**Hand-over after the customer visit: folding crop-spraying drone**

The customer builds farm sprayers and sells them through dealers to spraying contractors. Contractors lose days when wet ground keeps tractors off the field. They want a battery drone that sprays a full load, folds, and moves to the next field on a trailer.

What it has to do:
- Carry 50 litres (50 kg) of spray and put it out as fine drops at up to 10 litres a minute.
- Spray one full tank per battery change, with two minutes left for flying out and back.
- Have half as much thrust again as a full hover needs, for gusts.
- Weigh 46 kg with batteries and an empty tank.
- Fly from a 3.3 m square pad. Fold onto a 2.0 by 1.6 m trailer bed, by one person without tools.
- Refuse to start while anything that folds is unlatched.
- Show the litres left on the remote, because contractors bill by the litre.
- Survive a landing at three times its full weight.
- Stand spray chemicals, daily hosing down and 40 °C.

It must use the flight pack that the dealers stock and charge: 52.2 V, 15.5 Ah, 6.6 kg, 133 wide by 172 deep by 345 mm high without its handle. The pack drops onto its own blade socket and has a locking lug, 16 mm wide, at the back.

Volume is 5,000 a year. Factory cost should stay under 5,000 euros without batteries; above that the dealers lose the sale to a towed sprayer.

The customer has good metal and plastics suppliers, but no carbon-fibre laminating and no wish to start. Its assembly line works with hand tools and jigs, not skilled fitters.

## Design

## What 50 litres ask of the airframe

The piece list comes to about 55 kg, not 46, so I size everything for 105 kg full, or 1,030 N. Half as much again is 1,545 N. Four motors of 465 N peak give 1,860 N, or 1,756 N at the 2,600 rpm to which their controllers hold them.

The load cases are:
- **Peak thrust:** 465 N at 728 mm from the hinge face, or 340 N m.
- **Landing:** three times full weight, 3.1 kN.
- **Blade pull:** at 2,730 rpm, 5 % above that cap.

## Layout: rotors, packs and tank

| Choice | Alternative at the brief's limits | Why it loses |
|---|---|---|
| Four 1,372 mm rotors | Six rotors with 100 mm gaps; 1.06 m is the most that fits the pad | 5.3 m² of disc against 5.9, with two more arms |
| Same | Four of 1.55 m | Arms 140 mm longer: folds to 2.07 m, spreads to 3.35 m |
| Two packs | One pack | Under 5 minutes, so it cannot even empty the tank |
| Packs in the tail | Packs on top | 13 kg above the rotors, over the electronics |
| Tank slung below | Tank dropped in from above | A 776 mm wide tank needs a frame opening of that width |

The two packs take 285 mm between longerons 292 mm apart. Placing them in the tail puts the centre of mass about 90 mm aft with a full tank. The rear rotors then carry 56 % (90 / 1,590 above half), or about 285 N each.

The frame is two box beams, 50 x 70 x 2 mm, welded to two 20 x 50 x 3 mm longerons, with eight gussets at the joints.

## Arms that fold past each other

Each arm is a 50 x 2 mm aluminium tube. At the socket's mouth, peak thrust gives 465 N x 664 mm / 3,480 mm³ = 89 MPa, against about 240 MPa yield. A carbon tube of the same size saves only 0.2 kg per arm, so cost decides for aluminium.

Each arm swings 130 degrees on a 10 mm pin. Upright pins would make front and rear tubes collide beside the body. Leaned 9 degrees, the front arms rise and the rear ones dip, and the tubes cross about 30 mm apart.

The lean turns 340 N m x sin 9° = 53 N m about the pin. An M8 swing bolt 91 mm away takes it with 0.6 kN and clamps the joint without play. Its star knob needs no tool. A sprung hook reaches 5 mm behind a hardened keeper as a second catch, and a sensor watches the hook's tip.

## Rotor drive

Full hover is 257 N per rotor. Ideal power is 257^1.5 / √(2 x 1.2 x 1.48) = 2.2 kW. At 75 % rotor efficiency and 1,990 rpm that is 14 N m. A rear rotor needs about 16 N m against the motor's rated 17, and peak thrust about 25 against 27. Both margins are under a tenth and rest on the assumed 75 %, so direct drive without a reducer has yet to be proved on a hot motor.

The speed controllers cap the rotors at 2,600 rpm, so that flutter, estimated from about 3,000 rpm in moist blades, starts 15 % higher. Each rotor still gives 257 x (2,600 / 1,990)² = 439 N, or 413 N in 40 °C air, which is 6 % thinner.

Thrust passes from the bell through the shaft's head and a circlip into the lower of two 6903 bearings. The rotor head teeters 4 degrees each way on a cross pin, so flapping does not bend the shaft; a rubber block damps it and a steel pin stops it. A stop at 5 degrees would let the blades within an estimated 12 mm of the packs' bumpers; at 4 they clear them by about 18 mm, though gusts knock the stop more often.

Laminated blades are ruled out, so the blades are glass-filled nylon, 11 mm thick at the widest chord. That would void if moulded solid, so a core is moulded first and the skin over it. An aluminium tang carries the pull, estimated at 8.9 kN:
- Tang beside its eye: 8,900 / (22 x 4) = 101 MPa.
- 10 mm blade bolt in double shear: 57 MPa.
- Nylon in the tang's three key holes: not yet worked out.

## From tank to drops

The tank's front view is 0.21 m² and it is 0.30 m deep: 63 litres before tapers and walls, so 50 fit. It hangs on four load cells, which give the litres left. A strainer under the sump unscrews by hand while a valve shuts the tank.

Two magnet-coupled pumps feed two spinning discs under the rear arms, near the pumps. At 6 litres a minute and 14,000 rpm a 39 mm radius needs 0.1 kg/s x 1,466 rad/s x 0.039² = 0.22 N m, against 0.24 rated.

## Landing on one side

Each hoop is a 35 x 1.5 mm tube. If one hoop takes the whole 3.1 kN, each leg bends at its socket with 1,540 N x 156 mm / 1,268 mm³ = 190 MPa, or about 203 MPa with torsion. Yield is 240 MPa.

## Power, data and hose through a hinge

Hover takes about 260 A, or 2.2 A/mm² in the 20 x 6 mm copper busbars. Each arm gets two AWG7 wires and a screened data cable in a 14 mm loom. The loom runs through the beam, the open middle of the hinge and the tube, with slack for folding. Rear arms also carry a 10 mm spray hose. Busbars, distribution board and flight controller sit in a gasketed box with sealed glands and a breather.

## Pieces, materials and processes

| Family | Material | Process and what it asks |
|---|---|---|
| Beams, longerons, arm tubes | 6061-T6 | Sawn and drilled in jigs |
| Hinge blocks, arm sockets | 6061-T6 | Forged with 3° draft; fits, slots and threads are machined |
| Rotor yokes | 7075-T6 | Forged, milled, reamed |
| Motor mounts, caps, cheeks, motor housings | A380 | Die-cast, walls near 2 mm |
| Landing hoops | 6061-T6 | Bent soft at 80 mm radius, then aged |
| Blades and cores, stalks, tail panel | PA6-GF30 | Injection moulded |
| Tank | HDPE | Rotomoulded, 3.5 mm wall; bosses welded in |
| Pump housings; walls and impellers | PP-GF30; PPS-GF40 | Injection moulded |
| Tray, hood; nose cover, guards | PP V0; ASA | Injection moulded |
| Latch levers, keepers | Stainless 420 | Stamped, hardened |

Motor sets, packs and socket, pump and atomizer motors, flow meter, valves, load cells, radars, camera and radio are bought.

## Building and servicing

1. Weld the frame in a jig, a job for the metal supplier's welders, coat it, and fit the latch parts.
2. Add tray, busbars, boards and tail panel.
3. Hang the finished tank with its pumps; fit the landing gear.
4. Pin on the arms, then fit looms, controllers and stalks.
5. Close the covers; add rotor heads, blades and packs.

In the field, packs lift out after a thumb catch, and an arm comes off at one pin once its clamp and hook are open and its loom and hose are released.

A ramp and slip-on wheels come with the drone and stay on the trailer, so that one person rolls it aboard with the packs out. Tipping it to slip the wheels on takes half its 42 kg, and a slope of 1 in 4 takes a push of 42 x 9.81 / 4, or about 100 N.

## Check against the brief

| Target | Verdict |
|---|---|
| 50 litres | Met: 63 gross, about 55 inside after tapers and walls |
| 10 litres a minute, fine drops | Each disc takes 0.19 N m at 5 litres a minute, against 0.24 rated, before air drag; that drag, pump flow and drops to be tested |
| One tank per charge plus 2 minutes | To be flown: 24.8 usable Ah / 193 A at half load, with 20 A for spraying = 7.7 minutes against 7 |
| Thrust 1.5 times hover | Met overall by calculation: 1.7 at the 2,600 rpm cap. A rear rotor's 1.5 falls to 1.45 in 40 °C air: missed there unless the whirl test allows more speed |
| 46 kg | Missed: about 55 kg; 42 kg with the packs out |
| 3.3 m pad | Met: 2.84 by 2.96 m |
| Trailer bed, no tools | Size met: about 1.7 by 1.5 m, with knobs and thumb levers; 42 kg is too much for one person to lift aboard, against the usual 25, so it rolls up a ramp; loading alone is to be tested |
| No start unlatched | Missed: a sensor sees every arm's hook, but none sees the swing bolt; interlock to be tested |
| Litres left | Load cells fitted; accuracy and the display on the remote to be tested |
| Landing at three times weight | Hoops hold in bending by calculation; their grip in the 31 mm sockets and the castings to be tested |
| Chemicals, hosing, 40 °C | To be tested; 40 °C counts as missed until the 12 V regulators, within 5 °C of their limit, have a heat sink |
| Dealers' pack | Met: two, on their own socket |
| Cost | Not costed, so 5,000 euros is not shown; aluminium and glass-filled nylon serve it |

I accept the first two of these weak spots, the mass only if the customer does, the rear rotors' load only once they can give 428 N in 40 °C air, and the longerons only once a welded frame has held peak thrust; the next two wait for their tests, and the last must be cured:
- Part of the extra mass is the price of avoiding carbon, and the tail packs load the rear rotors.
- Longerons beside their welds are estimated at 89 MPa against 96 allowed at peak thrust.
- Moist blades may flutter from about 3,000 rpm, 15 % above the cap, so they need a whirl test.
- Blades at the teeter stop clear the packs' bumpers by an estimated 18 mm, or 14 mm with the arm bent by peak thrust; blades bent by a gust may take more.
- The 12 V regulators may reach 120 °C of their 125 on a hot day.

Still to be done; all nine hold up the release, and the model below has neither of the first two, nor the ramp and wheels:
1. Add a sensor at each swing bolt that sees its knob seated; the motors may start only if hook and bolt are both shut. Its seat on the arm and its lead's way through the hinge have to be worked out, as the rear left gland has no way free.
2. Give the regulators a heat sink, sized for 40 °C outside.
3. Whirl-test moist blades. A rear rotor needs 1.5 x 285 = 428 N in 40 °C air, against 413 N under the cap, so the test must clear about 2,650 rpm with the same margin. That asks for flutter above 3,060 rpm, more than estimated, so first stiffen the blades.
4. Measure the gap between blades and packs with arms and blades bent; if it closes, the teeter must stop sooner still.
5. Ask the customer whether 55 kg will do: carbon arm tubes would save only 0.8 of the 9 kg excess.
6. Load a welded frame with peak thrust, 465 N at each rotor; the longerons must hold it beside their welds.
7. Run a motor at 16 N m in 40 °C air until its heat settles, then at 25; if it overheats, it needs a longer stack.
8. Work out the nylon's shear and creep at the tang, moist and at 40 °C; if it falls short, add keys.
9. Cost the piece list at 5,000 a year; above 5,000 euros, the dearest pieces must change.

design.py (build123d, millimetres) builds the pieces and their assembly, and ends with product, the parts list, where each made piece names the folder of its shop programs. Its other words: bodies: what moves as one, the first standing still; joins: how the copies of a body hold; joints: a tree, each at 0 in the pose drawn; stops: copies that meet at the end of a range; springs: their two ends; order: each copy with the way it comes from, and how far; show: about six seconds of the product at work; bends: pressed aside as the other moves; carries: the load of its use; yearly: how many are made in a year; spec: the ratings, loads, sizes and flows of such a product; drives: what moves each axis; tools: tool points with their payload; balances: it walks, flies, swims or balances; harnesses: wires and cables with their ends, holds and runs, cut to length. Part 1 of 5:

FILE: design.py
"""Folding four-rotor crop sprayer with two batteries and a slung 50 litre tank. The nose points to +y."""
import math
from collections import defaultdict, namedtuple
from functools import cache

from build123d import *


ADD, CUT, KEEP = Mode.ADD, Mode.SUBTRACT, Mode.INTERSECT
BOTH = (-1, 1)
UP, DOWN = (0, 0, 1), (0, 0, -1)

# A hole: its mouth, its way in, its size and depth. kind: "drill", "ream", "tap" (all through), "blind" (tapped), "dowel" (blind, reamed), "seat" (flat floor) or "sunk" (countersunk).
Drilled = namedtuple("Drilled", "at along d depth kind pitch", defaults=("drill", None))
COARSE = {3: 0.5, 4: 0.7, 5: 0.8, 6: 1, 8: 1.25, 10: 1.5}
SUNK_HOLE, SUNK_HEAD = 6, 8.5  # flush M4 rivet nuts
CLEAR = {3: 3.4, 4: 4.5, 5: 5.5, 6: 6.6, 8: 9}
DOWEL_PRESS = 0.02  # the seats of the ISO 2338 m6 pins are reamed under size


def sin(degrees):
    return math.sin(math.radians(degrees))


def cos(degrees):
    return math.cos(math.radians(degrees))


def tan(degrees):
    return math.tan(math.radians(degrees))


def polar(radius, count, first=0):
    return [(radius * cos(first + 360 * k / count), radius * sin(first + 360 * k / count)) for k in range(count)]


def grid(xs, ys):
    return [(x, y) for x in xs for y in ys]


def pair(half, middle=0):
    return middle - half, middle + half


def rect(x0, x1, y0, y1):
    return [(x0, y0), (x1, y0), (x1, y1), (x0, y1)]


def centred(width, height, x=0, y=0):
    return rect(*pair(width / 2, x), *pair(height / 2, y))


def symmetric(right):
    """The whole outline from its right half, which is listed upward."""
    return [*right, *((-x, y) for x, y in reversed(right) if x)]


# ---------------------------------------------------------------- sizes: skeleton
ARM_Z, ARM_ANGLE, ARM_L = 620, 50, 728  # height of the arms, their angle from x, hinge face to rotor
HINGE_ROLL = 9  # the pins lean, so that the front arms fold over the rear ones
FOLD = 130
MOTOR_TILT, MOTOR_Z = 4, 62  # inward lean; the motor's foot above the arm's axis
ROTOR_R = 686
# corner: side, end, azimuth of the first blade, teeter, sense of turning from above
CORNERS = {"rear left": (-1, -1, 0, -4, -1), "rear right": (1, -1, 59, 4, 1), "front left": (-1, 1, 15, 2, 1), "front right": (1, 1, 33, -4, -1)}

# ---------------------------------------------------------------- sizes: frame
BEAM_X, BEAM_Y, BEAM_W, BEAM_H, FRAME_WALL = 256, 222, 50, 70, 2
DECK_Z, BEAM_TOP = pair(BEAM_H / 2, ARM_Z)
BAY_Y, BEAM_OUT = pair(BEAM_W / 2, BEAM_Y)
LONGERON_X, LONGERON_W, LONGERON_H, LONGERON_Y, LONGERON_WALL, LONGERON_R = 156, 20, 50, (-378, 320), 3, 4
KNEE, KNEE_T = [(4, 0), (42, 0), (42, 5), (5, 66), (0, 66), (0, 4)], 5  # the gussets that lead the twist of a beam into a longeron
LONGERON_Z, SIDE_X = DECK_Z - LONGERON_H / 2, LONGERON_X + LONGERON_W / 2
LOOM_X, LOOM_HOLE, LOOM_D, LOOM_DROP, LEAD_D, LEAD_RING = 100, 30, 14, 4, 1.8, 10.5  # the arm cables enter the beams here
HOSE_X, HOSE_Y, HOSE_HOLE = 60, -229, 18
BEAM_NUT = 7  # M5 rivet nuts
HANGER_X = 120
HOOD_SCREWS, NOSE_SCREW = pair(112), 302
SOCKET_SCREWS = grid(pair(122), pair(20, ARM_Z))
HOLDER_X, HOLDER_SCREWS, WHIP_X = 172, pair(12), -200
CAST_WALL, CAST_DRAFT, CORE_DRAFT, MOULD_DRAFT, FORGE_DRAFT = 2, 1.5, 2, 1, 3
CHEEK = [(-472, 542), (-415, 536), (-348, 460), (-296, 460), (-250, 532), (-166, 540), (-166, 580), (-251, 580), (-251, 692), (-305, 692), (-420, 664), (-472, 652)]
CHEEK_WEB, CHEEK_RIM, CHEEK_PAD = 2.5, 10, 5
TAIL_Y, TAIL_DEEP, TAIL_Z, TAIL_WALL = -448, 28, (538, 665), 2.6
TAIL_SCREW_Y, TAIL_SCREW_Z = -460, (560, 598, 636)
PLATE_X, PLATE_Z, PLATE_W, PLATE_H, PLATE_T = 110, 600, 62, 96, 1
PLATE_SCREWS = grid(pair(25), pair(42))

# ---------------------------------------------------------------- sizes: arm hinge (z along the arm, x toward the pin)
BLOCK_L, BLOCK_FLOOR, BLOCK_WALL, BLOCK_RIDGE, BLOCK_FACET = 28, -21, 4, 51, 28
BLOCK_EAVE = BLOCK_RIDGE - BLOCK_FACET * tan(HINGE_ROLL)
BLOCK = symmetric([(0, -BLOCK_RIDGE), (BLOCK_FACET, -BLOCK_EAVE), (48, -28), (48, 28), (BLOCK_FACET, BLOCK_EAVE), (0, BLOCK_RIDGE)])
PIN_X, PIN_D, KNUCKLE_R, KNUCKLE_Y = 52, 10, 11, 24.95
LUG_IN, LUG_OUT, LUG_FLOOR, LUG_CUT_X = 26, 35, -11.5, (20, 44)
GUSSET_ANGLE = 38  # its flank is the folded stop
KEEPER, KEEPER_Z, KEEPER_T, KEEPER_SCREWS = rect(-41, -26, -15, 15), -5.5, 3, grid((-32.5,), pair(9.5))
LEVER_GAP, LOCK_AT, LOCK_D, LOCK_PIVOT, LOCK_EAR, LOCK_SEAT, LOCK_TURNS = 6, (-39, -25), 8, -11.5, 16, 2, 4  # the swing bolt that clamps the hinge shut
LOCK_BOSS, LOCK_SLOT = rect(-49, -27, -41, -14), LOCK_D + 0.4
LEVER_PIVOT, LEVER_T, LEVER_SLOT, LEVER_FLOOR, LEVER_LIFT = (-38.5, 20), 4, 4.4, -30, 12
SPRING_Z, SPRING_SEAT, SPRING_L, SPRING_D, SPRING_WIRE = 46, -28, 15, 8, 0.9
SENSOR_AT, SENSOR_FACE = (-27.5, 0), -35
SOCKET_L, SOCKET_BORE, SOCKET_SEAT, SOCKET_PIN_Z = 64, 50.2, 3, 42
TUBE_D, TUBE_WALL, TUBE_END = 50, 2, -75
ANTENNA_Z = -12

# ---------------------------------------------------------------- sizes: arm tip (x along the arm, 0 under the rotor)
MOUNT_X, MOUNT_Y, MOUNT_SPLIT, MOUNT_DECK, TOWER_X, TOWER_ROOF = (-258, 46), 37, 0.5, 29, -72, 3.5
SADDLES = (-255.5, -185, -79)
CLAMP_SCREWS, CLAMP_PAD, CAP_FLOOR = grid((-245, -92, 40.5), pair(31.5)), -8, -32
RISER_X, RISER_D, PIP_X, LOOM_TIE_X, WINDOW_Y = -222, 30, -130, -295, 22
HOSE_EXIT_X, LEAD_EXIT, LEAD_HOLE = 28, (-60, 14), 12
ESC_X, ESC_Z, ESC_L, ESC_W, BOARD_T = -167, 33, 166, 62, 1.6
ESC_SCREWS, PHASE_PITCH, FET_X, FET_H = grid((-62, 77), pair(26)), 18, (34, 46), 0.9
TERMINALS, TERMINAL_H, TERMINAL_HOLE = grid((73,), (-15, 0, 15)), 5, 7.2
PAD_X, PAD_SIZE, PAD_Z, PAD_T = ESC_X + sum(FET_X) / 2, (20, 54), ESC_Z + BOARD_T + FET_H, 0.7
SEAL_X, SEAL_BITE, PHASE_D, PHASE_Z = (-81, -76), 0.8, 7.2, 43.5
SUPPLY_X, SUPPLY_Y, SUPPLY_HOLE = RISER_X - ESC_X, 5.5, 5.2
COVER_X, COVER_Z, COVER_WALL, COVER_SCREWS, COVER_SCREW_Z, LENS_X = (-260, -62), (13, 64), 1.6, (-215, -140), 21, -238
GUARD = symmetric([(35, -67), (44, 73)])
GUARD_L, GUARD_BACK, GUARD_WALL, GUARD_FLOOR, GUARD_SCREWS = 58, 2, 2, 46, grid(pair(13), (12,))

# ---------------------------------------------------------------- sizes: motor and rotor head (z up from the motor's foot)
FOOT_SCREWS, SPIGOT_D, SPIGOT_L = polar(28, 4, 45), 36, 3  # four M6 on a 56 circle
LEAD_X, LEAD_SLOT = -26, (24, 9.4)
SHAFT_D, SHAFT_BORE, SHAFT_HEAD, SHAFT_END, SHAFT_PRESS = 17, 12, (22, 3), -3.5, 0.04
CLIP_GROOVE = (16.2, 1.1)  # DIN 471, 17 mm
BEARING_D, BEARING_W, POST_TOP, STATOR_SEAT, STATOR_Z = 30, 7, 66, 36, 46  # 6903 bearings
BEARING_SEAT = BEARING_D - 0.02  # N7
BELL_R, BELL_Z, BELL_BORE, RING_Z = 81, (36, 81), 156, (46, 66)
BASE_RIM = 34
HUB_FACE = POST_TOP + 1.5  # a wave spring under the bell takes up the tolerances and keeps the circlip seated
HUB_SCREWS, HUB_L, HUB_IN, HUB_OUT, HUB_BASE, HUB_H, HUB_EAVE, HUB_PEAK = grid(pair(20), pair(10)), 56, 15.2, 20, 6, 62, 49.3, 6
BLADE_Z, TEETER_Z, TEETER = 116, 16, 4
PIVOT_X, YOKE_Y, YOKE_Z, YOKE_FLAT, YOKE_WAIST, CLEVIS_X, CLEVIS_Z, CLEVIS_R = 70, 16.3, 15, 14, 34, 39, 9.05, 5
ROOT_R, ROOT_Z, ROOT_BUSH, BLADE_FOLD, CONING = 22, 8, 16, 110, 2.8
STOP_PIN, STOP_HOLE, STOP_DROP = 6, 9.1, 21.8  # a pin in a wider hole under the pivot ends the teeter
# blade sections: span from the pivot, leading edge, trailing edge, pitch, thickness, land at the edges
BLADE = [(19, 20, -20, 0, 13, 10), (38, 21, -23, 3, 12, 7.4), (66, 25, -37, 11, 11.5, 4.2), (95, 31, -56, 17, 11.2, 2.2), (118, 34, -65, 18, 11, 1.3), (140, 35, -68, 18, 11, 1),
         (220, 33, -63, 15, 10.6, 1), (310, 29, -55, 12, 9.8, 1), (410, 24, -45, 10, 8.4, 1), (510, 18, -37, 8, 6.4, 1), (570, 12, -32, 7, 4.6, 1), (ROTOR_R - PIVOT_X, -4, -27, 7, 2.4, 1)]
BLADE_SPANS = slice(6), slice(5, None)  # the shank, and the blade beyond its widest chord
CORE_T, CORE_NOSE, CORE_BACK = 2.6, 3, (-19, -25, -25, -24, -23, -20, -15, -10, -2)  # the first shot: its thickness, its cover in front and its back edge at each section
TANG, TANG_R, TANG_T = [(-19, -8), (-8, -19), (10, -19), (36.5, -18), (36.5, 17), (10, 19), (-8, 19), (-19, 8)], 4, 4
TANG_KEY, TANG_KEYS = 5, [(27, -11), (30, 0), (27, 11)]
CORE_HEAD, CORE_GATE, BLADE_GATE = rect(25, 43, -6, 6), (5, 1.6), (5, 3)

# ---------------------------------------------------------------- sizes: spray stalk (0 on its pivot, z up the stalk)
STALK_PIVOT, STALK_X, STALK_END, STALK_WALL = (-18, -93), 32, -245, 2.4
STALK_STOPS, STALK_LEANS = (11, 45), {"rear left": 16, "rear right": 11}  # outward from upright
EYE_R, EYE_Y, FORK_Y, FORK_R, FORK_WEB, FORK_FOOT, STOP_AT, STOP_D = 21, 11, 12, 24, 3.5, 4, 27, 9
STOP_NOSE = 6
FORK_SCREWS = grid(pair(25), pair(20))
STALK_SCREW_Z, STALK_LEAD_Z, STALK_TIE_Z, STALK_PLUG, PLUG_L = -238, -115, -195, 12, 44
CUP_Z, CUP_H, CUP_R, CUP_PAD, CUP_SEAT, CUP_SCREWS = -288, 22, 25, 25.5, 20.4, grid((0,), pair(18))
DISC_Z, DISC_R, DISC_HUB, ELBOW_X, ELBOW_H = -320, 39, 9, 9, 28

# ---------------------------------------------------------------- sizes: landing gear
GEAR_Y, LEG_D, LEG_WALL, LEG_Z, LEG_Y = -45, 35, 1.5, 487, 280
LEG_BEND = 80  # the tube bears no tighter bend
FOOT_X, FOOT_Y, FOOT_PAD, BRACE_X, BRACE_Z, BRACE_D = 333, 349, 4, 314, 116, 20
FOOT_Z = LEG_D / 2 + FOOT_PAD
LEG_SOCKET, LEG_SOCKET_D, LEG_BORE, LEG_BOLT = (-20, 11), 43, 35.3, -9
LEG_RIB_X, LEG_RIB_T, LEG_RIB_H, LEG_SCREWS = 15, 4, 26, (-32, 0, 32)
CHEEK_BOLTS, BRACKET_BOLTS = [-182, *(GEAR_Y - LEG_Y + y for y in LEG_SCREWS)], [GEAR_Y + LEG_Y + y for y in LEG_SCREWS]
HOOP = [(SIDE_X + LEG_SOCKET[0], LEG_Y, LEG_Z), (245, LEG_Y, LEG_Z), (FOOT_X, 500, FOOT_Z), (FOOT_X, 292, FOOT_Z), (BRACE_X, 175, BRACE_Z)]
HOOP_PATH = [*((x, -y, z) for x, y, z in HOOP), *reversed(HOOP)]
TEE_PIP = 55  # pips in the clamps take the pull of the brace
BRACE_Y, BRACE_END, TEE_SCREWS, TEE_EAR, TEE_SPLIT = 45, BRACE_X - 20, [(25, 19), (-28, -19)], 6.5, 0.5

# ---------------------------------------------------------------- sizes: tank and pumps (the tank's y from the gear's middle)
TANK = [(175, 162), (384, 283), (388, 338), (326, 478)]
TANK_Y, TANK_WING, TANK_WALL, TANK_R = 150, ((220, 150), (388, 116)), 3.5, 16
SUMP_X, SUMP_Y, SUMP_Z, RIDGE_Z = 106, (127, 14), 128, 500  # the sump ends well short of the cross brace
NECK_AT, NECK_LEAN, NECK_R, NECK_MOUTH, CAP_R = (367, 530), 22, 61, 106, 72
NUT_HOLE, HANGER_HOLE, NUT_HEAD = 14, 22, 3  # closed polyethylene bosses with blind inserts, spin-welded into the wall
CELLS = grid(pair(LONGERON_X), pair(90))
BOWL_Y, BOWL_H, BOWL_FLANGE, BOWL_WALL, BOWL_CUP, OUTLET_D = -55, 33, (190, 102), 4, (128, 86), 28
BARB_X, BARB_Z, STRAINER_D, STRAINER_PITCH, STRAINER_THREAD = 14, 110, 36, 2, 11
SHELF_Z, SHELF_L, SHELF_W, SHELF_H, SHELF_T, SHELF_SCREWS = 170, 208, 98, 56, 3, grid(pair(60), (208,))
METER_SCREWS, TIE_SCREWS = grid(pair(88), (390,)), grid(pair(125), (345, 445))
TANK_BACK = GEAR_Y - TANK_Y - NUT_HEAD
PUMP_X, PUMP_Y, PUMP_H, PUMP_R, PUMP_SCREWS, PUMP_LID = 60, -248, 25, 29, polar(38, 4), 2.5
IMPELLER_R = 24
PORT_X, PORT_Z, PORT_END, PORT_D, PORT_GRIP, PORT_BORE = 22, 13, -38, 12, 11.6, 8
COLLAR_D, TAIL_END, PUSH_IN = 18, -55, 20
RISE_Y, RISE_LEAN, RISE_L = -304, 24, 160

# ---------------------------------------------------------------- sizes: batteries and avionics
PACK_X, PACK_Y, PACK_Z, PACK_W, PACK_D, PACK_H, PACK_SEAT, BLADES_Y = 75.5, -360, 370, 133, 172, 345, 660, -261
HEEL_W, HEEL_Z, HEEL_OUT = 16, (653, 666), 10  # the lug by which a pack's tail rests on the panel
CATCH_PIVOT, CATCH_Z, CATCH_STEM, CATCH_SWING, CATCH_SPRING = (4, 600), (9, 13), (11.5, 27.5), 7, 622
SKIN_WALL, TRAY_FLOOR, TRAY_DRAFT = 2.2, 545, 3
TRAY = symmetric([(85, -212), (97, -245), (142.5, -245), (142.5, 316), (85, 430)])
BOX_Y, BOX_TOP, BOX_RIM, BOX_DRAFT, BOX_R, GASKET_T, GASKET_GAP = 192, 642, 1.8, 0.55, 9, 3, 2  # the sealed middle of the tray
NOSE_TOP, NOSE_TAB, RADAR_Y, RADAR_SCREWS = 672, 438, 325, polar(24, 3, 90)
BUS_X, BUS_Z, BUS_W, BUS_T, BUS_Y = 32, 560, 20, 6, (-185, -18)
BUS_FEED, BUS_STUDS, BUS_AUX, BUS_FIX = -176, (-150, -122, -94, -66), -26, (-136, -44)
BOARD_Z, HUB_Y, HUB_SIZE, HUB_FIX = 553, 65, (170, 100), grid((-80, 0, 80), pair(45))
PILOT_Y, PILOT_SIZE, PILOT_FIX = 150, (100, 70), grid(pair(45), pair(30))
GEL_Z, GEL_H, GEL_NECK, GELS, BALLAST_T, SPACER_H = 582, 8, 4, grid(pair(44), pair(22.5)), 2, 3
RADIO_Y, RADIO_FIX = 158, grid(pair(42), (0,))
POD_Y, POD_FIX, POD_LEAD = {"Terrain radar": 342, "Camera": 400}, grid(pair(32), (0,)), 12


# ---------------------------------------------------------------- features
def inset(points, by):
    """The anticlockwise outline moved inward."""
    moved = []
    for before, corner, after in zip(points[-1:] + points, points, points[1:] + points[:1]):
        a, b = (Vector(corner) - Vector(before)).normalized(), (Vector(after) - Vector(corner)).normalized()
        shift = by / (1 + a.dot(b))
        moved.append((corner[0] - (a.Y + b.Y) * shift, corner[1] + (a.X + b.X) * shift))
    return moved


def outline(points, radius=0, z=0, plane=Plane.XY):
    with BuildSketch(plane.offset(z)) as sketch:
        Polygon(*points, align=None)
        if radius:
            fillet(sketch.vertices(), radius)
    return sketch.sketch


def lofted(levels, mode=ADD, plane=Plane.XY):
    """A faceted body through levels of (outline, corner radius, height)."""
    loft([outline(*level, plane) for level in levels], ruled=True, mode=mode)


def prism(points, radius, z0, z1, draft=0, mode=ADD, plane=Plane.XY):
    """An outline extruded from z0 to z1; draft narrows it on the way."""
    root = Plane(plane.offset(z0).origin, plane.x_dir, plane.z_dir * (z1 - z0))
    radius = radius and max(radius, abs(z1 - z0) * tan(draft) + 0.3)
    body = Solid.extrude(outline(points, radius, z0, plane).face(), plane.z_dir * (z1 - z0))
    if draft:
        body = body.draft([face for face in body.faces() if abs(face.normal_at().dot(plane.z_dir)) < 0.5], root, draft)
    add(body, mode=mode)


def pegs(d, z0, z1, at=((0, 0),), draft=0, mode=ADD, plane=Plane.XY):
    """Round bosses or holes, d across at z0; draft narrows them toward z1."""
    height, way = abs(z1 - z0), (0, 0, math.copysign(1, z1 - z0))
    peg = Solid.make_cone(d / 2, d / 2 - height * tan(draft), height) if draft else Solid.make_cylinder(d / 2, height)
    add([plane.location * Plane((x, y, z0), (1, 0, 0), way).location * peg for x, y in at], mode=mode)


def turned(profile, mode=ADD, plane=Plane.XY):
    """A profile of (radius, height) revolved about the plane's normal."""
    revolve(outline(profile, plane=Plane(plane.origin, plane.x_dir, -plane.y_dir)), Axis(plane.origin, plane.z_dir), mode=mode)


def rib(a, b, width, z0, z1, draft, plane=Plane.XY):
    side = (Vector(b) - Vector(a)).normalized().cross(Vector(UP)) * (width / 2)
    prism([(p.X, p.Y) for p in (Vector(a) + side, Vector(b) + side, Vector(b) - side, Vector(a) - side)], 0, z0, z1, draft, plane=plane)


def tap_drill(hole):
    """The core size of a tapped hole, and how deep a blind one is drilled at that size."""
    pitch = hole.pitch or COARSE[hole.d]
    return round(hole.d - pitch + 0.001, 1), hole.depth + 2 * pitch


def opposite(hole, across):
    """The hole as it is met from the far side."""
    return hole._replace(at=tuple(Vector(hole.at) + Vector(hole.along) * across), along=tuple(-Vector(hole.along)))


def drill(holes):
    for hole in holes:
        mouth = Plane(hole.at, z_dir=hole.along)
        pegs(hole.d, -1, hole.depth, mode=CUT, plane=mouth)
        if hole.kind == "sunk":
            pegs(SUNK_HEAD, 0, 2, draft=45, mode=CUT, plane=mouth)
        if hole.kind == "dowel":
            turned([(0, 0), (hole.d / 2, 0), (hole.d / 2, hole.depth + 1.3), (0, hole.depth + 1.3 + 0.3 * hole.d)], CUT, mouth)
        if hole.kind == "blind":
            core, deep = tap_drill(hole)
            turned([(0, 0), (core / 2, 0), (core / 2, deep), (0, deep + 0.3 * core)], CUT, mouth)


def drilled(blank, holes):
    with BuildPart() as piece:
        add(blank)
        drill(holes)
    return piece.part


def mirrored(shape, plane):
    with BuildPart() as piece:
        add(shape)
        mirror(about=plane, mode=Mode.REPLACE)
    return piece.part


def ring(bore, outside, z0, z1):
    with BuildPart() as piece:
        turned(rect(bore / 2, outside / 2, z0, z1))
    return piece.part


# ---------------------------------------------------------------- frame
# Both beams are drawn with their outer wall toward +y; the rear one is turned half round.
LOOM_HOLES = [Drilled((x, -BEAM_W / 2, 0), (0, 1, 0), LOOM_HOLE, FRAME_WALL) for x in pair(LOOM_X)]
HANGER_HOLES = [Drilled((x, 0, -BEAM_H / 2), UP, SUNK_HOLE, FRAME_WALL, "sunk") for x in pair(HANGER_X)]
HOSE_HOLES = [Drilled((x, -HOSE_Y - BEAM_Y, -BEAM_H / 2), UP, HOSE_HOLE, FRAME_WALL) for x in pair(HOSE_X)]
SOCKET_HOLES = [Drilled((x, BEAM_W / 2, z - ARM_Z), (0, -1, 0), BEAM_NUT, FRAME_WALL) for x, z in SOCKET_SCREWS]
HOLDER_HOLES = [Drilled((x - HOLDER_X, 14, BEAM_H / 2), DOWN, SUNK_HOLE, FRAME_WALL, "sunk") for x in HOLDER_SCREWS]
WHIP_HOLE = Drilled((-WHIP_X, -12, BEAM_H / 2), DOWN, BEAM_NUT, FRAME_WALL)
FRONT_BEAM_HOLES = LOOM_HOLES + HANGER_HOLES
REAR_BEAM_HOLES = [*FRONT_BEAM_HOLES, *HOSE_HOLES, *SOCKET_HOLES, *HOLDER_HOLES, WHIP_HOLE]
FRAME_R = 3


def beam_blank():
    mitre = BEAM_W * tan(ARM_ANGLE)
    with BuildPart() as beam:
        with BuildSketch(Plane.YZ):
            RectangleRounded(BEAM_W, BEAM_H, FRAME_R)
            RectangleRounded(BEAM_W - 2 * FRAME_WALL, BEAM_H - 2 * FRAME_WALL, FRAME_R - FRAME_WALL, mode=CUT)
        extrude(amount=BEAM_X + mitre, both=True)
        prism(symmetric([(BEAM_X + mitre, -BEAM_W), (BEAM_X - mitre, BEAM_W)]), 0, *pair(BEAM_H), mode=KEEP)
    return beam.part


def make_front_beam():
    return drilled(beam_blank(), FRONT_BEAM_HOLES)


def make_rear_beam():
    return drilled(beam_blank(), REAR_BEAM_HOLES)


def side_bolt_holes(side):
    return [Drilled((side * LONGERON_W / 2, y, 0), (-side, 0, 0), CLEAR[6], LONGERON_WALL) for y in CHEEK_BOLTS + BRACKET_BOLTS]


CELL_HOLES = [Drilled((0, GEAR_Y + y, -LONGERON_H / 2), UP, CLEAR[8], LONGERON_WALL) for x, y in CELLS if x > 0]
SKIN_HOLES = [Drilled((0, y, LONGERON_H / 2), DOWN, SUNK_HOLE, LONGERON_WALL, "sunk") for y in (*HOOD_SCREWS, NOSE_SCREW)]


def longeron_holes(side):
    """Each bolt clamps one wall only, and goes in through a wider hole in the other."""
    bolts = [*((hole, LONGERON_W) for hole in side_bolt_holes(side)), *((hole, LONGERON_H) for hole in CELL_HOLES)]
    return [*SKIN_HOLES, *(hole for hole, _ in bolts), *(opposite(hole, across)._replace(d=round(2 * hole.d + 9) / 2) for hole, across in bolts)]


def longeron(side):
    with BuildPart() as tube:
        with BuildSketch(Plane.XZ.offset(-LONGERON_Y[1])):
            RectangleRounded(LONGERON_W, LONGERON_H, LONGERON_R)
            RectangleRounded(LONGERON_W - 2 * LONGERON_WALL, LONGERON_H - 2 * LONGERON_WALL, LONGERON_R - LONGERON_WALL, mode=CUT)
        extrude(amount=LONGERON_Y[1] - LONGERON_Y[0])
        drill(longeron_holes(side))
    return tube.part


def make_left_longeron():
    return longeron(-1)


def make_right_longeron():
    return longeron(1)


def make_frame_gusset():
    with BuildPart() as gusset:
        prism(KNEE, 1, 0, KNEE_T)
    return gusset.part


def leg_ribs(leg):
    """Two deep ribs carry a sideways landing from the socket up to the bolts."""
    inner, outer, under = LEG_SOCKET[0] + 1, LEG_SOCKET[1] - 0.5, DECK_Z - LONGERON_H - 2
    flank = [(LEG_Z + 4, inner), (LEG_Z + 20, inner), (under, 0.5), (578.5, 0.5), (578.5, CHEEK_RIM - 1), (LONGERON_Z - 5, LEG_RIB_H), (under, LEG_RIB_H), (LEG_Z + 16, outer), (LEG_Z + 4, outer)]
    with BuildPart() as ribs:
        for x, end in grid(pair(LEG_RIB_X, leg[0]), (inner, LEG_RIB_H)):
            rib((x, LEG_Z), (x, 578.5), LEG_RIB_T, 0, end, CAST_DRAFT)
        prism(flank, 0, *pair(30, leg[0]), mode=KEEP, plane=Plane.YZ)
    return ribs.part


def side_casting(edge, leg, ribs, bolts, screws=()):
    """A ribbed web with a socket for the landing hoop: x runs forward, y up, z outward."""
    bolts = grid(bolts, (LONGERON_Z,))
    with BuildPart() as casting:
        prism(edge, 6, 0, CHEEK_RIM, CAST_DRAFT)
        prism(inset(edge, CHEEK_WEB), 4, CHEEK_RIM, CHEEK_WEB, 3, CUT)
        for a, b in ribs:
            rib(a, b, CHEEK_WEB, 1, CHEEK_RIM - 1, 3)
        prism(centred(85, 28, leg[0], LONGERON_Z), 0, 1, CHEEK_PAD, 3)
        pegs(18, 1, CHEEK_PAD, bolts, 3)
        add(leg_ribs(leg))
        for end in LEG_SOCKET:
            pegs(LEG_SOCKET_D, 0, end, [leg], CAST_DRAFT)
            pegs(LEG_BORE - 2.2, 0, end, [leg], -CAST_DRAFT, CUT)
        pegs(CLEAR[6], 0, CHEEK_PAD, bolts, -3, CUT)
        for screw in screws:
            pegs(CLEAR[4], 0, CHEEK_WEB, [screw], -3, CUT)
    return casting.part


def leg_bolt_hole(leg, side=1):
    return Drilled((leg[0], leg[1] - LEG_SOCKET_D / 2, side * LEG_BOLT), (0, 1, 0), CLEAR[5], LEG_SOCKET_D)


def bored_for_leg(blank, leg):
    with BuildPart() as casting:
        add(blank)
        pegs(LEG_BORE, *LEG_SOCKET, [leg], mode=CUT)
        pegs(LEG_BORE + 1, LEG_SOCKET[1], LEG_SOCKET[1] - 1, [leg], 45, CUT)
        drill([leg_bolt_hole(leg)])
    return casting.part


REAR_LEG, FRONT_LEG = ((y, LEG_Z) for y in pair(LEG_Y, GEAR_Y))


@cache
def cheek_blank():
    ribs = [((REAR_LEG[0], 572), (REAR_LEG[0], 685.5)), ((-414, 537.5), (-252.5, 660)), ((-440, 540), (-440, 658)), ((-440, 610), (-252.5, 590)), (REAR_LEG, (-252, 579))]
    return side_casting(CHEEK, REAR_LEG, ribs, CHEEK_BOLTS, grid((TAIL_SCREW_Y,), TAIL_SCREW_Z))


def make_right_cheek():
    return bored_for_leg(cheek_blank(), REAR_LEG)


def make_left_cheek():
    return mirrored(make_right_cheek(), Plane.XY)


def leg_bracket_blank():
    edge = [(FRONT_LEG[0] + x, z) for x, z in symmetric([(26, 460), (44, 540), (44, 580)])]
    return side_casting(edge, FRONT_LEG, [], BRACKET_BOLTS)


def make_leg_bracket():
    return bored_for_leg(leg_bracket_blank(), FRONT_LEG)


TAIL_SIDE = 4.2
TAIL_EDGE = symmetric([(SIDE_X, TAIL_Z[0]), (SIDE_X, TAIL_Z[1] - 15), (SIDE_X - 18, TAIL_Z[1])])
TAIL_FACE = symmetric([(SIDE_X - 16, TAIL_Z[0] + 2), (SIDE_X - 16, TAIL_Z[1] - 12), (SIDE_X - 26, TAIL_Z[1] - 2)])
TAIL = [(TAIL_EDGE, 5, 0), (inset(TAIL_EDGE, 0.2), 5, 20), (TAIL_FACE, 5, TAIL_DEEP)]
TAIL_HOLES = [Drilled((side * SIDE_X, z, TAIL_Y - TAIL_SCREW_Y), (-side, 0, 0), CLEAR[4], TAIL_SIDE + 1) for side in BOTH for z in TAIL_SCREW_Z]


def pack_seat(middle, floor):
    """A cradle for the pack's lug with two ramped pads, and the pivot, the spring's seat and the slot of its catch."""
    top, (near, far), side = TAIL_Z[1], CATCH_STEM, HEEL_W / 2 + 0.4
    seat = far + SPRING_L
    root = floor + (13 if abs(middle.origin.X + seat) < 50 else 1)
    prism(rect(-near, near, HEEL_Z[0] - 3, top - 2), 0, 0, floor + 1, -0.5, plane=middle)
    prism(rect(-side, side, HEEL_Z[0], top - TAIL_WALL), 0, 0, floor, 0.5, CUT, middle)
    prism(rect(-side, side, HEEL_Z[0], top + 2), 0, 0, HEEL_OUT - 1.4, 0.5, CUT, middle)
    prism(rect(near, far + (top - CATCH_PIVOT[1]) * tan(CATCH_SWING) + 0.3, top - 5, top + 2), 0, 0, CATCH_Z[1] + 0.5, 0.5, CUT, middle)
    for x in pair((side + near) / 2):
        lofted([(rect(*pair(1.4, x), HEEL_Z[0] - 2.8, top - 0.2), 0, 0), (rect(*pair(1.2, x), HEEL_Z[0] + 1, top - 6), 0, -1.6)], plane=middle)
    pegs(10.5, CATCH_Z[1] + 0.1, floor + 1, [CATCH_PIVOT], -0.5, plane=middle)
    pegs(7.8, CATCH_Z[0] - 0.2, floor, [CATCH_PIVOT], -0.5, plane=middle)
    pegs(3.5, CATCH_Z[0] - 0.2, floor, [CATCH_PIVOT], 0.5, CUT, middle)
    prism(rect(seat - 4, seat + 2.4, *pair(6.4, CATCH_SPRING)), 0, 5, root, -0.5, plane=middle)
    prism(rect(seat - 6, seat + 0.1, *pair(SPRING_D / 2 + 0.3, CATCH_SPRING)), 0, 5, root - 1, 0.5, CUT, middle)


def tail_panel_blank():
    """The back of the battery bay: y is up, z runs aft from the rim."""
    low, high = TAIL_Z
    room = symmetric([(SIDE_X - TAIL_SIDE, low + TAIL_WALL), (SIDE_X - TAIL_SIDE, high - 15.5), (SIDE_X - 19, high - TAIL_WALL)])
    bosses = [(side * PLATE_X + x, PLATE_Z + y) for side in BOTH for x, y in PLATE_SCREWS]
    under = TAIL_DEEP - TAIL_WALL
    with BuildPart() as panel:
        lofted(TAIL)
        lofted([(rect(-64, 64, 542, 634), 3, TAIL_DEEP), (rect(-52, 52, 544, 632), 3, TAIL_DEEP + 12)])
        lofted([(rect(-74, 74, 636, 652), 3, TAIL_DEEP), (rect(-68, 68, 638, 650), 3, TAIL_DEEP + 32)])  # carrying ledge
        lofted([(room, 3, 0), (inset(room, 0.3), 3, 18.5), (inset(TAIL_FACE, 2.2), 3, under)], CUT)
        lofted([(rect(-63, 63, 544.6, 631.4), 2, under), (rect(-51, 51, 546.4, 629.6), 2, under + 12)], CUT)
        lofted([(rect(-71.6, 71.6, 638.5, 649.5), 1, under), (rect(-65.6, 65.6, 640.5, 647.5), 1, under + 32)], CUT)
        for x in (*pair(PACK_X + PACK_W / 2 + 2.2), *pair(PACK_X - PACK_W / 2 - 2.2)):  # battery guides
            rib((x, 570), (x, 626), 2.8, under + (13 if abs(x) < PACK_X else 1), -24, 0.5)
        for x in pair(PACK_X):
            pack_seat(Plane((x, 0, 0)), under)
        pegs(6.4, under + 1, under - 7, bosses, MOULD_DRAFT)
        pegs(2.4, TAIL_DEEP, under - 5.5, bosses, 0.5, CUT)
    return panel.part


def make_tail_panel():
    return drilled(tail_panel_blank(), TAIL_HOLES)


def make_battery_catch():
    """A thumb tab on a stem; the pack's lug pushes the hook aside, and it springs back over the lug."""
    (x, y), (near, far), hook = CATCH_PIVOT, CATCH_STEM, HEEL_Z[1] + 0.3
    near += 0.15
    stem = [(x - 9, y - 9), (x + 9, y - 9), (far, y + 10), (far, CATCH_SPRING - 2.2), (far + 5, CATCH_SPRING - 1.5), (far + 5, CATCH_SPRING + 1.5), (far, CATCH_SPRING + 2.2), (far, hook + 3)]
    tab = [(30, hook + 4), (22, 690), (7, 690), (5, 686), (-5, 686), (-7, 690), (-22, 690), (-31, hook), (near, hook), (near, y + 34), (x - 9, y + 7)]
    with BuildPart() as catch:
        prism(stem + tab, 0.8, *CATCH_Z, MOULD_DRAFT)
        prism([(2, hook), (13, hook), (13, 684), (9, 684), (2, hook + 1.8)], 0.6, CATCH_Z[0], 1.5, MOULD_DRAFT)
        prism([(5.4, hook + 3), (10.5, hook + 3), (10.5, 681)], 0.8, 1.5, CATCH_Z[0], MOULD_DRAFT, CUT)
        pegs(8, *CATCH_Z, [CATCH_PIVOT], -MOULD_DRAFT, CUT)
    return catch.part


PLATE_R, PLATE_HOLE = 3, 3.2


def make_rating_plate():
    with BuildPart() as plate:
        with BuildSketch():
            RectangleRounded(PLATE_W, PLATE_H, PLATE_R)
            with Locations(*PLATE_SCREWS):
                Circle(PLATE_HOLE / 2, mode=CUT)
        extrude(amount=PLATE_T)
    return plate.part


HOLDER_WALL = 4
HOLDER_FOOT_HOLES = [Drilled((x, HOLDER_WALL, hole.at[1]), (0, -1, 0), CLEAR[4], HOLDER_WALL) for x, hole in zip(HOLDER_SCREWS, HOLDER_HOLES)]


def blade_holder_blank():
    """A post on the rear beam to which the folded blades are strapped: y is up, z runs aft."""
    arch = [(-24, 0), (28, 0), (30, 45), (14, 88), (-24, 88)]
    with BuildPart() as holder:
        for end in (-22, 8):
            prism(arch, 7, 0, end, 0.5)
            prism(inset(arch, HOLDER_WALL), 3, math.copysign(1.5, end), end, -0.5, CUT)
            rib((2, 2), (2, 86), 3, 0, end, 0.5)
        prism(rect(12, 20, 24, 50), 3, -2, 2, mode=CUT)
        prism(rect(-17, 17, 0.02, HOLDER_WALL - 0.02), 0, 2, 21, 0.5)
    return holder.part


def make_blade_holder():
    return drilled(blade_holder_blank(), HOLDER_FOOT_HOLES)


# ---------------------------------------------------------------- arm hinge
PIN_HOLE = Drilled((PIN_X, LUG_OUT, 0), (0, -1, 0), PIN_D + 0.02, 2 * LUG_OUT, "ream")
KEEPER_HOLES = [Drilled((x, y, KEEPER_Z), DOWN, 4, 10, "blind") for x, y in KEEPER_SCREWS]
LOCK_HOLE = Drilled((LOCK_AT[0], -40, LOCK_PIVOT), (0, 1, 0), LOCK_D - DOWEL_PRESS, 25, "dowel")
LOCK_LEDGE = (LOCK_AT[0] - LOCK_BOSS[0][0] - (BLOCK_L + BLOCK_FLOOR) * tan(FORGE_DRAFT), LOCK_PIVOT - BLOCK_FLOOR)  # from the pivot to the edge on which the open bolt rests
LOCK_SWING = round(math.degrees(math.atan2(*LOCK_LEDGE[::-1]) + math.acos(LOCK_D / 2 / math.hypot(*LOCK_LEDGE))))
SENSOR_HOLE = Drilled((*SENSOR_AT, BLOCK_FLOOR), DOWN, 3, BLOCK_L + BLOCK_FLOOR, "tap")
FACET_Y = (BLOCK_RIDGE + BLOCK_EAVE) / 2 - (BLOCK_L + ANTENNA_Z) * tan(FORGE_DRAFT)
ANTENNA_HOLES = [Drilled((-BLOCK_FACET / 2, side * FACET_Y, ANTENNA_Z), (sin(HINGE_ROLL), -side * cos(HINGE_ROLL), 0), 8, 12, "tap") for side in BOTH]  # one above and one below, so that the same block serves both sides
FRONT_BLOCK_HOLES = [PIN_HOLE, LOCK_HOLE, *KEEPER_HOLES, SENSOR_HOLE]
REAR_BLOCK_HOLES = FRONT_BLOCK_HOLES + ANTENNA_HOLES
LUG_CUTTER, LOCK_CUT = 10, 17


@cache
def hinge_block_blank():
    rim = [(min(x, PIN_X - KNUCKLE_R - 0.5), y) for x, y in inset(BLOCK, BLOCK_L * tan(FORGE_DRAFT) + BLOCK_WALL)]
    foot = KNUCKLE_R / cos(FORGE_DRAFT) + BLOCK_L * tan(FORGE_DRAFT)
    flank = (KNUCKLE_R * cos(FORGE_DRAFT), KNUCKLE_R * sin(FORGE_DRAFT))
    with BuildPart() as block:
        with BuildSketch(Plane.XZ):
            with BuildLine():
                Polyline((PIN_X - flank[0], flank[1]), (PIN_X - foot, -BLOCK_L), (PIN_X + foot, -BLOCK_L), (PIN_X + flank[0], flank[1]))
                ThreePointArc((PIN_X + flank[0], flank[1]), (PIN_X, KNUCKLE_R), (PIN_X - flank[0], flank[1]))
            make_face()
        extrude(amount=2 * LUG_OUT, both=True)
        prism(centred(60, 2 * LUG_OUT + 5.6, PIN_X), 0, -BLOCK_L, 12, FORGE_DRAFT, KEEP)
        prism(centred(60, 2 * LUG_IN - 1.4, PIN_X), 0, 12, LUG_FLOOR + 1, 5, CUT)
        prism(BLOCK, 6, -BLOCK_L, 0, FORGE_DRAFT)
        with BuildPart(mode=CUT) as pocket:
            prism(rim, 5, 0, BLOCK_FLOOR, 5)
            fillet(pocket.edges().group_by(Axis.Z)[0], 2.5)
        for side in BOTH:  # thread for the antenna
            prism(centred(16, 8, -BLOCK_FACET / 2 + 1, side * (FACET_Y - 7)), 3, BLOCK_FLOOR, -3, FORGE_DRAFT)
        prism(rect(-45, -27, -24, 17), 3, BLOCK_FLOOR, KEEPER_Z, FORGE_DRAFT)
        prism(LOCK_BOSS, 5, -BLOCK_L, 0, FORGE_DRAFT)
        pegs(50, -BLOCK_L, BLOCK_FLOOR, [(4, 0)], -10, CUT)  # cable way
    return block.part


def hinge_block(holes):
    with BuildPart() as block:
        add(hinge_block_blank())
        prism(rect(LUG_CUT_X[0], 80, *pair(LUG_IN)), 0, LUG_FLOOR, 15, mode=CUT)
        for side in BOTH:
            with BuildSketch(Plane.XY.offset(LUG_FLOOR)):
                SlotCenterPoint((70, side * (LUG_OUT + LUG_CUTTER / 2)), (LUG_CUT_X[1], side * (LUG_OUT + LUG_CUTTER / 2)), LUG_CUTTER)
            extrude(amount=30, mode=CUT)
        prism(rect(-60, SENSOR_FACE, *pair(LEVER_GAP / 2)), 0, BLOCK_FLOOR, 1, mode=CUT)
        with BuildSketch(Plane.XY.offset(BLOCK_FLOOR)):
            SlotCenterPoint(SENSOR_AT, (SENSOR_FACE, 0), LUG_CUTTER)
            SlotCenterPoint(LOCK_AT, (LOCK_AT[0] + LOCK_CUT, LOCK_AT[1]), LUG_CUTTER)
        extrude(amount=-BLOCK_FLOOR, mode=CUT)
        drill(holes)
    return block.part


def make_front_hinge_block():
    return hinge_block(FRONT_BLOCK_HOLES)


def make_rear_hinge_block():
    return hinge_block(REAR_BLOCK_HOLES)


BUSH_HOLE = Drilled((PIN_X, KNUCKLE_Y, 0), (0, -1, 0), 12, 2 * KNUCKLE_Y, "ream")
LEVER_HOLE = Drilled((LEVER_PIVOT[0], 8, LEVER_PIVOT[1]), (0, -1, 0), 5 - DOWEL_PRESS, 16, "ream")
SPRING_HOLE = Drilled((SPRING_SEAT - 3, 0, SPRING_Z), (1, 0, 0), SPRING_D + 0.5, 3, "seat")
SOCKET_PIN_HOLES = [Drilled((0, side * 31, SOCKET_PIN_Z), (0, -side, 0), 5, 8) for side in BOTH]
EAR_HOLE = Drilled((*LOCK_AT, LOCK_EAR), DOWN, 16, LOCK_SEAT, "seat")  # the knob's nose sinks in here, so that the bolt cannot slip out
EYE_HOLE = Drilled((29.5, 0, 56), (-1, 0, 0), 5, 5, "tap")
ARM_SOCKET_HOLES = [BUSH_HOLE, LEVER_HOLE, SPRING_HOLE, *SOCKET_PIN_HOLES, EYE_HOLE]


@cache
def arm_socket_blank():
    touch = (PIN_X + (KNUCKLE_R - 0.1) * cos(GUSSET_ANGLE), (KNUCKLE_R - 0.1) * sin(GUSSET_ANGLE))
    with BuildPart() as socket:
        prism([(26, 0), (PIN_X, 0), touch, (26, touch[1] + (touch[0] - 26) / tan(GUSSET_ANGLE))], 0, *pair(30), plane=Plane.XZ)
        prism(symmetric([(22, 0), (5, 56)]), 0, 0, 80, mode=KEEP, plane=Plane.YZ)
        turned([(0, 0), (45, 0), (44.7, 4), (36, 6), (35, 22), (30.8, 26), (28.8, SOCKET_L), (0, SOCKET_L)])
        prism(rect(-47.5, -26, -9, 9), 2, 0, 30, FORGE_DRAFT)
        prism([(-50.5, -36.5), (-28, -36.5), (-14, -26), (-22, -13.5), (-50.5, -13.5)], 6, 0, LOCK_EAR, FORGE_DRAFT)
        add(knuckle())
        pegs(42, 0, SOCKET_L, draft=-FORGE_DRAFT, mode=CUT)
        pegs(46, 0, 2.4, draft=45, mode=CUT)
    return socket.part


def knuckle():
    end, lean = KNUCKLE_Y + 1.5, 12 * tan(4)
    with BuildPart() as barrel:
        pegs(2 * KNUCKLE_R, *pair(30), [(PIN_X, 0)], plane=Plane.XZ)
        prism(symmetric([(end - lean, -12), (end, 0), (end - lean, 12)]), 0, 0, 80, mode=KEEP, plane=Plane.YZ)
    return barrel.part


def make_arm_socket():
    with BuildPart() as socket:
        add(arm_socket_blank())
        for side in BOTH:
            pegs(2 * KNUCKLE_R + 2, side * KNUCKLE_Y, side * 30, [(PIN_X, 0)], mode=CUT, plane=Plane.XZ)
        prism(rect(-60, LEVER_FLOOR, *pair(LEVER_SLOT / 2)), 0, -1, SOCKET_L, mode=CUT)
        prism(rect(-60, LOCK_AT[0] + LOCK_D / 2, *pair(LOCK_SLOT / 2, LOCK_AT[1])), 0, -1, SOCKET_L, mode=CUT)
        pegs(SOCKET_BORE, SOCKET_SEAT, SOCKET_L, mode=CUT)
        pegs(SOCKET_BORE + 1, SOCKET_L, SOCKET_L - 1, draft=45, mode=CUT)
        drill([EAR_HOLE, *ARM_SOCKET_HOLES])
    return socket.part


# The safety catch: the hook with its lead-in, the heel on which it rests, the eye, the spring's peg and the tail that stops on the tube
LEVER = [(-46, -20), (-42, -20), (-36, -8.2), (-36, -5.8), (-41.2, -5.8), (-41.2, 1.5), (LEVER_FLOOR, 1.5), (LEVER_FLOOR, 5), (-31.5, 12), (-31.5, 25), (-43, 36), (-43, SPRING_Z - 2.2), (-38, SPRING_Z - 2),
         (-38, SPRING_Z + 2), (-43, SPRING_Z + 2.2), (-43, 80), (-40, 87), (-40, 92), (-46, 96), (-50, 80), (-50, -8)]
LEVER_R, LEVER_EYE = 0.5, 5.15


def make_latch_lever():
    with BuildPart() as lever:
        prism(LEVER, LEVER_R, 0, LEVER_T)
        pegs(LEVER_EYE, 0, LEVER_T, [LEVER_PIVOT], mode=CUT)
    return lever.part


def make_latch_keeper():
    with BuildPart() as keeper:
        prism(KEEPER, 2, 0, KEEPER_T)
        pegs(CLEAR[4], 0, KEEPER_T, KEEPER_SCREWS, mode=CUT)
    return keeper.part


def make_latch_spring():  # the room that its coils fill
    return ring(SPRING_D - 2 * SPRING_WIRE, SPRING_D, 0, SPRING_L)


def tube_holes(side):
    """The root's pin holes follow the roll of the hinge."""
    way = Vector(0, side * sin(HINGE_ROLL), cos(HINGE_ROLL))
    pins = [Drilled(tuple(Vector(SOCKET_PIN_Z - ARM_L, 0, 0) + way * end * TUBE_D / 2), tuple(way * -end), 5, 3) for end in BOTH]
    ties = [Drilled((LOOM_TIE_X, TUBE_D / 2 * sin(turn), -TUBE_D / 2 * cos(turn)), (0, -sin(turn), cos(turn)), 6, 3) for turn in pair(15)]  # a tie through these relieves the loom
    return [*pins, *ties, Drilled((RISER_X, 0, TUBE_D / 2), DOWN, RISER_D, 9), Drilled((PIP_X, 0, -TUBE_D / 2), UP, 6, 3)]


def arm_tube(side):
    with BuildPart() as tube:
        with BuildSketch(Plane.YZ.offset(SOCKET_SEAT - ARM_L)):
            Circle(TUBE_D / 2)
            Circle(TUBE_D / 2 - TUBE_WALL, mode=CUT)
        extrude(amount=ARM_L - SOCKET_SEAT + TUBE_END)
        drill(tube_holes(side))
    return tube.part


def make_left_arm_tube():
    return arm_tube(-1)


def make_right_arm_tube():
    return arm_tube(1)


ANTENNA_FOOT_H = 12


def make_antenna_foot():
    with BuildPart() as foot:
        lofted([(centred(28, 24), 5, 0), (centred(24, 22), 8, ANTENNA_FOOT_H)])
        pegs(8.2, 0, ANTENNA_FOOT_H, draft=-MOULD_DRAFT, mode=CUT)
    return foot.part


# ---------------------------------------------------------------- arm tip
MOTOR_SEAT = Plane((0, 0, MOTOR_Z), (cos(MOTOR_TILT), 0, sin(MOTOR_TILT)), (-sin(MOTOR_TILT), 0, cos(MOTOR_TILT)))
GUARD_SEAT = Plane((MOUNT_X[1], 0, MOUNT_SPLIT), (0, 1, 0), (cos(CAST_DRAFT), 0, sin(CAST_DRAFT)))
MOUNT = rect(*MOUNT_X, *pair(MOUNT_Y))
ESC_BOSSES = [(ESC_X + x, y) for x, y in ESC_SCREWS]

CLAMP_HOLES = [Drilled((x, y, MOUNT_SPLIT), UP, 5, 10, "blind") for x, y in CLAMP_SCREWS]
ESC_HOLES = [Drilled((x, y, ESC_Z), DOWN, 3, ESC_Z - MOUNT_DECK + CAST_WALL, "tap") for x, y in ESC_BOSSES]
COVER_HOLES = [Drilled((x, side * (MOUNT_Y - (COVER_SCREW_Z - MOUNT_SPLIT) * tan(CAST_DRAFT)), COVER_SCREW_Z), (0, -side * cos(CAST_DRAFT), -sin(CAST_DRAFT)), 4, 6, "tap") for side in BOTH for x in COVER_SCREWS]
SEAT_HOLES = [Drilled(tuple(MOTOR_SEAT.from_local_coords(at)), tuple(-MOTOR_SEAT.z_dir), d, TOWER_ROOF) for d, at in [(SPIGOT_D, (0, 0)), *((CLEAR[6], at) for at in FOOT_SCREWS)]]
GUARD_HOLES = [Drilled(tuple(GUARD_SEAT.from_local_coords(at)), tuple(-GUARD_SEAT.z_dir), CLEAR[4], CAST_WALL) for at in GUARD_SCREWS]
MOUNT_HOLES = CLAMP_HOLES + ESC_HOLES + COVER_HOLES + SEAT_HOLES + GUARD_HOLES


def mount_body(wall=0, roof=0):
    """A low deck for the controller, and a tower with a slanted roof for the motor."""
    top = lambda x: (x, MOTOR_Z + x * tan(MOTOR_TILT) - roof / cos(MOTOR_TILT))
    with BuildPart() as body:
        prism(inset(MOUNT, wall), 6 - wall, MOUNT_SPLIT, 70, CAST_DRAFT)
        prism([(-270, 0), (60, 0), top(60), top(TOWER_X + 1.5 + wall), (TOWER_X + wall, MOUNT_DECK - wall), (-270, MOUNT_DECK - wall)], 0, *pair(50), mode=KEEP, plane=Plane.XZ)
    return body.part


def mount_room():
    """The hollow of the mount, round the saddles for the tube and the columns for the clamp screws."""
    with BuildPart() as room:
        add(mount_body(CAST_WALL, TOWER_ROOF))
        for x in SADDLES:
            prism(centred(2.4, 80, x), 0, MOUNT_SPLIT, MOUNT_DECK, -CAST_DRAFT, CUT)
        for x, y in CLAMP_SCREWS:
            prism(rect(x - 3.8, x + (3.8 if x < TOWER_X else 14), *pair(8, y + math.copysign(4.2, y))), 3.4, MOUNT_SPLIT, 70, -0.5, CUT)
    return room.part


def mount_openings():
    """The ways of the supply wires through the deck, and of the phase wires through the tower."""
    with BuildPart() as ways:
        prism(rect(TOWER_X - 4, TOWER_X + 4, *pair(WINDOW_Y)), 0, MOUNT_DECK, 70, -CORE_DRAFT)
        prism(centred(LEAD_SLOT[1], LEAD_SLOT[0], LEAD_X), 4, 50, 70, -CORE_DRAFT)
        pegs(RISER_D, MOUNT_DECK - CAST_WALL, MOUNT_DECK + 1, [(RISER_X, 0)], -5)
    return ways.part


@cache
def motor_mount_blank():
    with BuildPart() as mount:
        add(mount_body())
        lofted([(rect(-58, 30, -39.5, 39.5), 2, MOUNT_SPLIT), (rect(-48, 29, -39, 39), 2, 16), (rect(-44, 28, -35, 35), 2, 22)])  # side bands
        add(mount_room(), mode=CUT)
        for x, y in grid((-50, -14), pair(MOUNT_Y + 1.2)):  # recesses under the motor
            prism(centred(20, 6, x, y), 0, 44, 70, -CAST_DRAFT, CUT)
        for x, y in grid(COVER_SCREWS, pair(33.5)):
            prism(centred(10, 5, x, y), 1, MOUNT_DECK - 1, COVER_SCREW_Z - 5, CORE_DRAFT)
        pegs(7.5, MOUNT_DECK, ESC_Z, ESC_BOSSES, 3)
        pegs(TUBE_D, MOUNT_X[0] - 1, TUBE_END, mode=CUT, plane=Plane.YZ)
        add(mount_openings(), mode=CUT)
    return mount.part


def make_motor_mount():
    return drilled(motor_mount_blank(), MOUNT_HOLES)


FORK_HOLES = [Drilled((STALK_PIVOT[0] + x, y, CAP_FLOOR), UP, 4, 7, "tap") for x, y in FORK_SCREWS]


@cache
def mount_cap_blank():
    tub = rect(TUBE_END, MOUNT_X[1] - 0.5, -26.6, 26.6)
    with BuildPart() as cap:
        pegs(TUBE_D + 2 * CAST_WALL, MOUNT_X[0] - 1, TUBE_END + 2, plane=Plane.YZ)
        turned([(0, MOUNT_X[0] - 1), (28.2, MOUNT_X[0] - 1), (28.2, MOUNT_X[0] + 26), (26, MOUNT_X[0] + 29), (0, MOUNT_X[0] + 29)], plane=Plane.YZ)  # clamp band
        prism(MOUNT, 6, -MOUNT_SPLIT, -40, CAST_DRAFT, KEEP)
        prism(MOUNT, 6, -MOUNT_SPLIT, -3, CAST_DRAFT)
        prism(tub, 5, -MOUNT_SPLIT, CAP_FLOOR, CAST_DRAFT)
        for x, y in CLAMP_SCREWS:
            prism(centred(11, 12, x, y - math.copysign(1, y)), 3, -MOUNT_SPLIT, CLAMP_PAD, CAST_DRAFT)
        prism(inset(tub, CAST_WALL), 3, -MOUNT_SPLIT, CAP_FLOOR + CAST_WALL, CAST_DRAFT, CUT)
        pegs(TUBE_D, MOUNT_X[0] - 1, TUBE_END, mode=CUT, plane=Plane.YZ)
        pegs(TUBE_D - 2 * TUBE_WALL, TUBE_END, TUBE_END + 6, mode=CUT, plane=Plane.YZ)
        pegs(5.8, -TUBE_D / 2 - 1, -TUBE_D / 2 + TUBE_WALL, [(PIP_X, 0)], 3)  # clocks the tube
        for x, y in FORK_SCREWS:
            prism(centred(8, 9.4, STALK_PIVOT[0] + x, y + math.copysign(0.7, y)), 0.8, CAP_FLOOR + 1, CAP_FLOOR + 7, 3)
        pegs(CLEAR[5], CLAMP_PAD, 0, CLAMP_SCREWS, -3, CUT)
        prism(centred(22, 16, HOSE_EXIT_X), 7, CAP_FLOOR, CAP_FLOOR + 3, -5, CUT)
        pegs(LEAD_HOLE, CAP_FLOOR, CAP_FLOOR + 3, [LEAD_EXIT], -5, CUT)
    return cap.part


def make_mount_cap():
    return drilled(mount_cap_blank(), FORK_HOLES)


COVER_Y = MOUNT_Y - (COVER_Z[0] - MOUNT_SPLIT) * tan(CAST_DRAFT) + 0.03 + COVER_WALL
COVER_SKIRT_HOLES = [Drilled(tuple(Vector(hole.at) - Vector(hole.along) * 2), hole.along, CLEAR[4], 3) for hole in COVER_HOLES]


def cover_body(wall=0):
    """A drafted box with bevelled shoulders."""
    edge, top, eave = inset(rect(*COVER_X, *pair(COVER_Y)), wall), COVER_Z[1] - wall, COVER_Y - 5.5 - 0.4 * wall
    with BuildPart() as body:
        prism(edge, 3, COVER_Z[0], top, CAST_DRAFT)
        prism(symmetric([(eave + 60, top - 60), (eave, top)]), 0, -300, 0, mode=KEEP, plane=Plane.YZ)
    return body.part
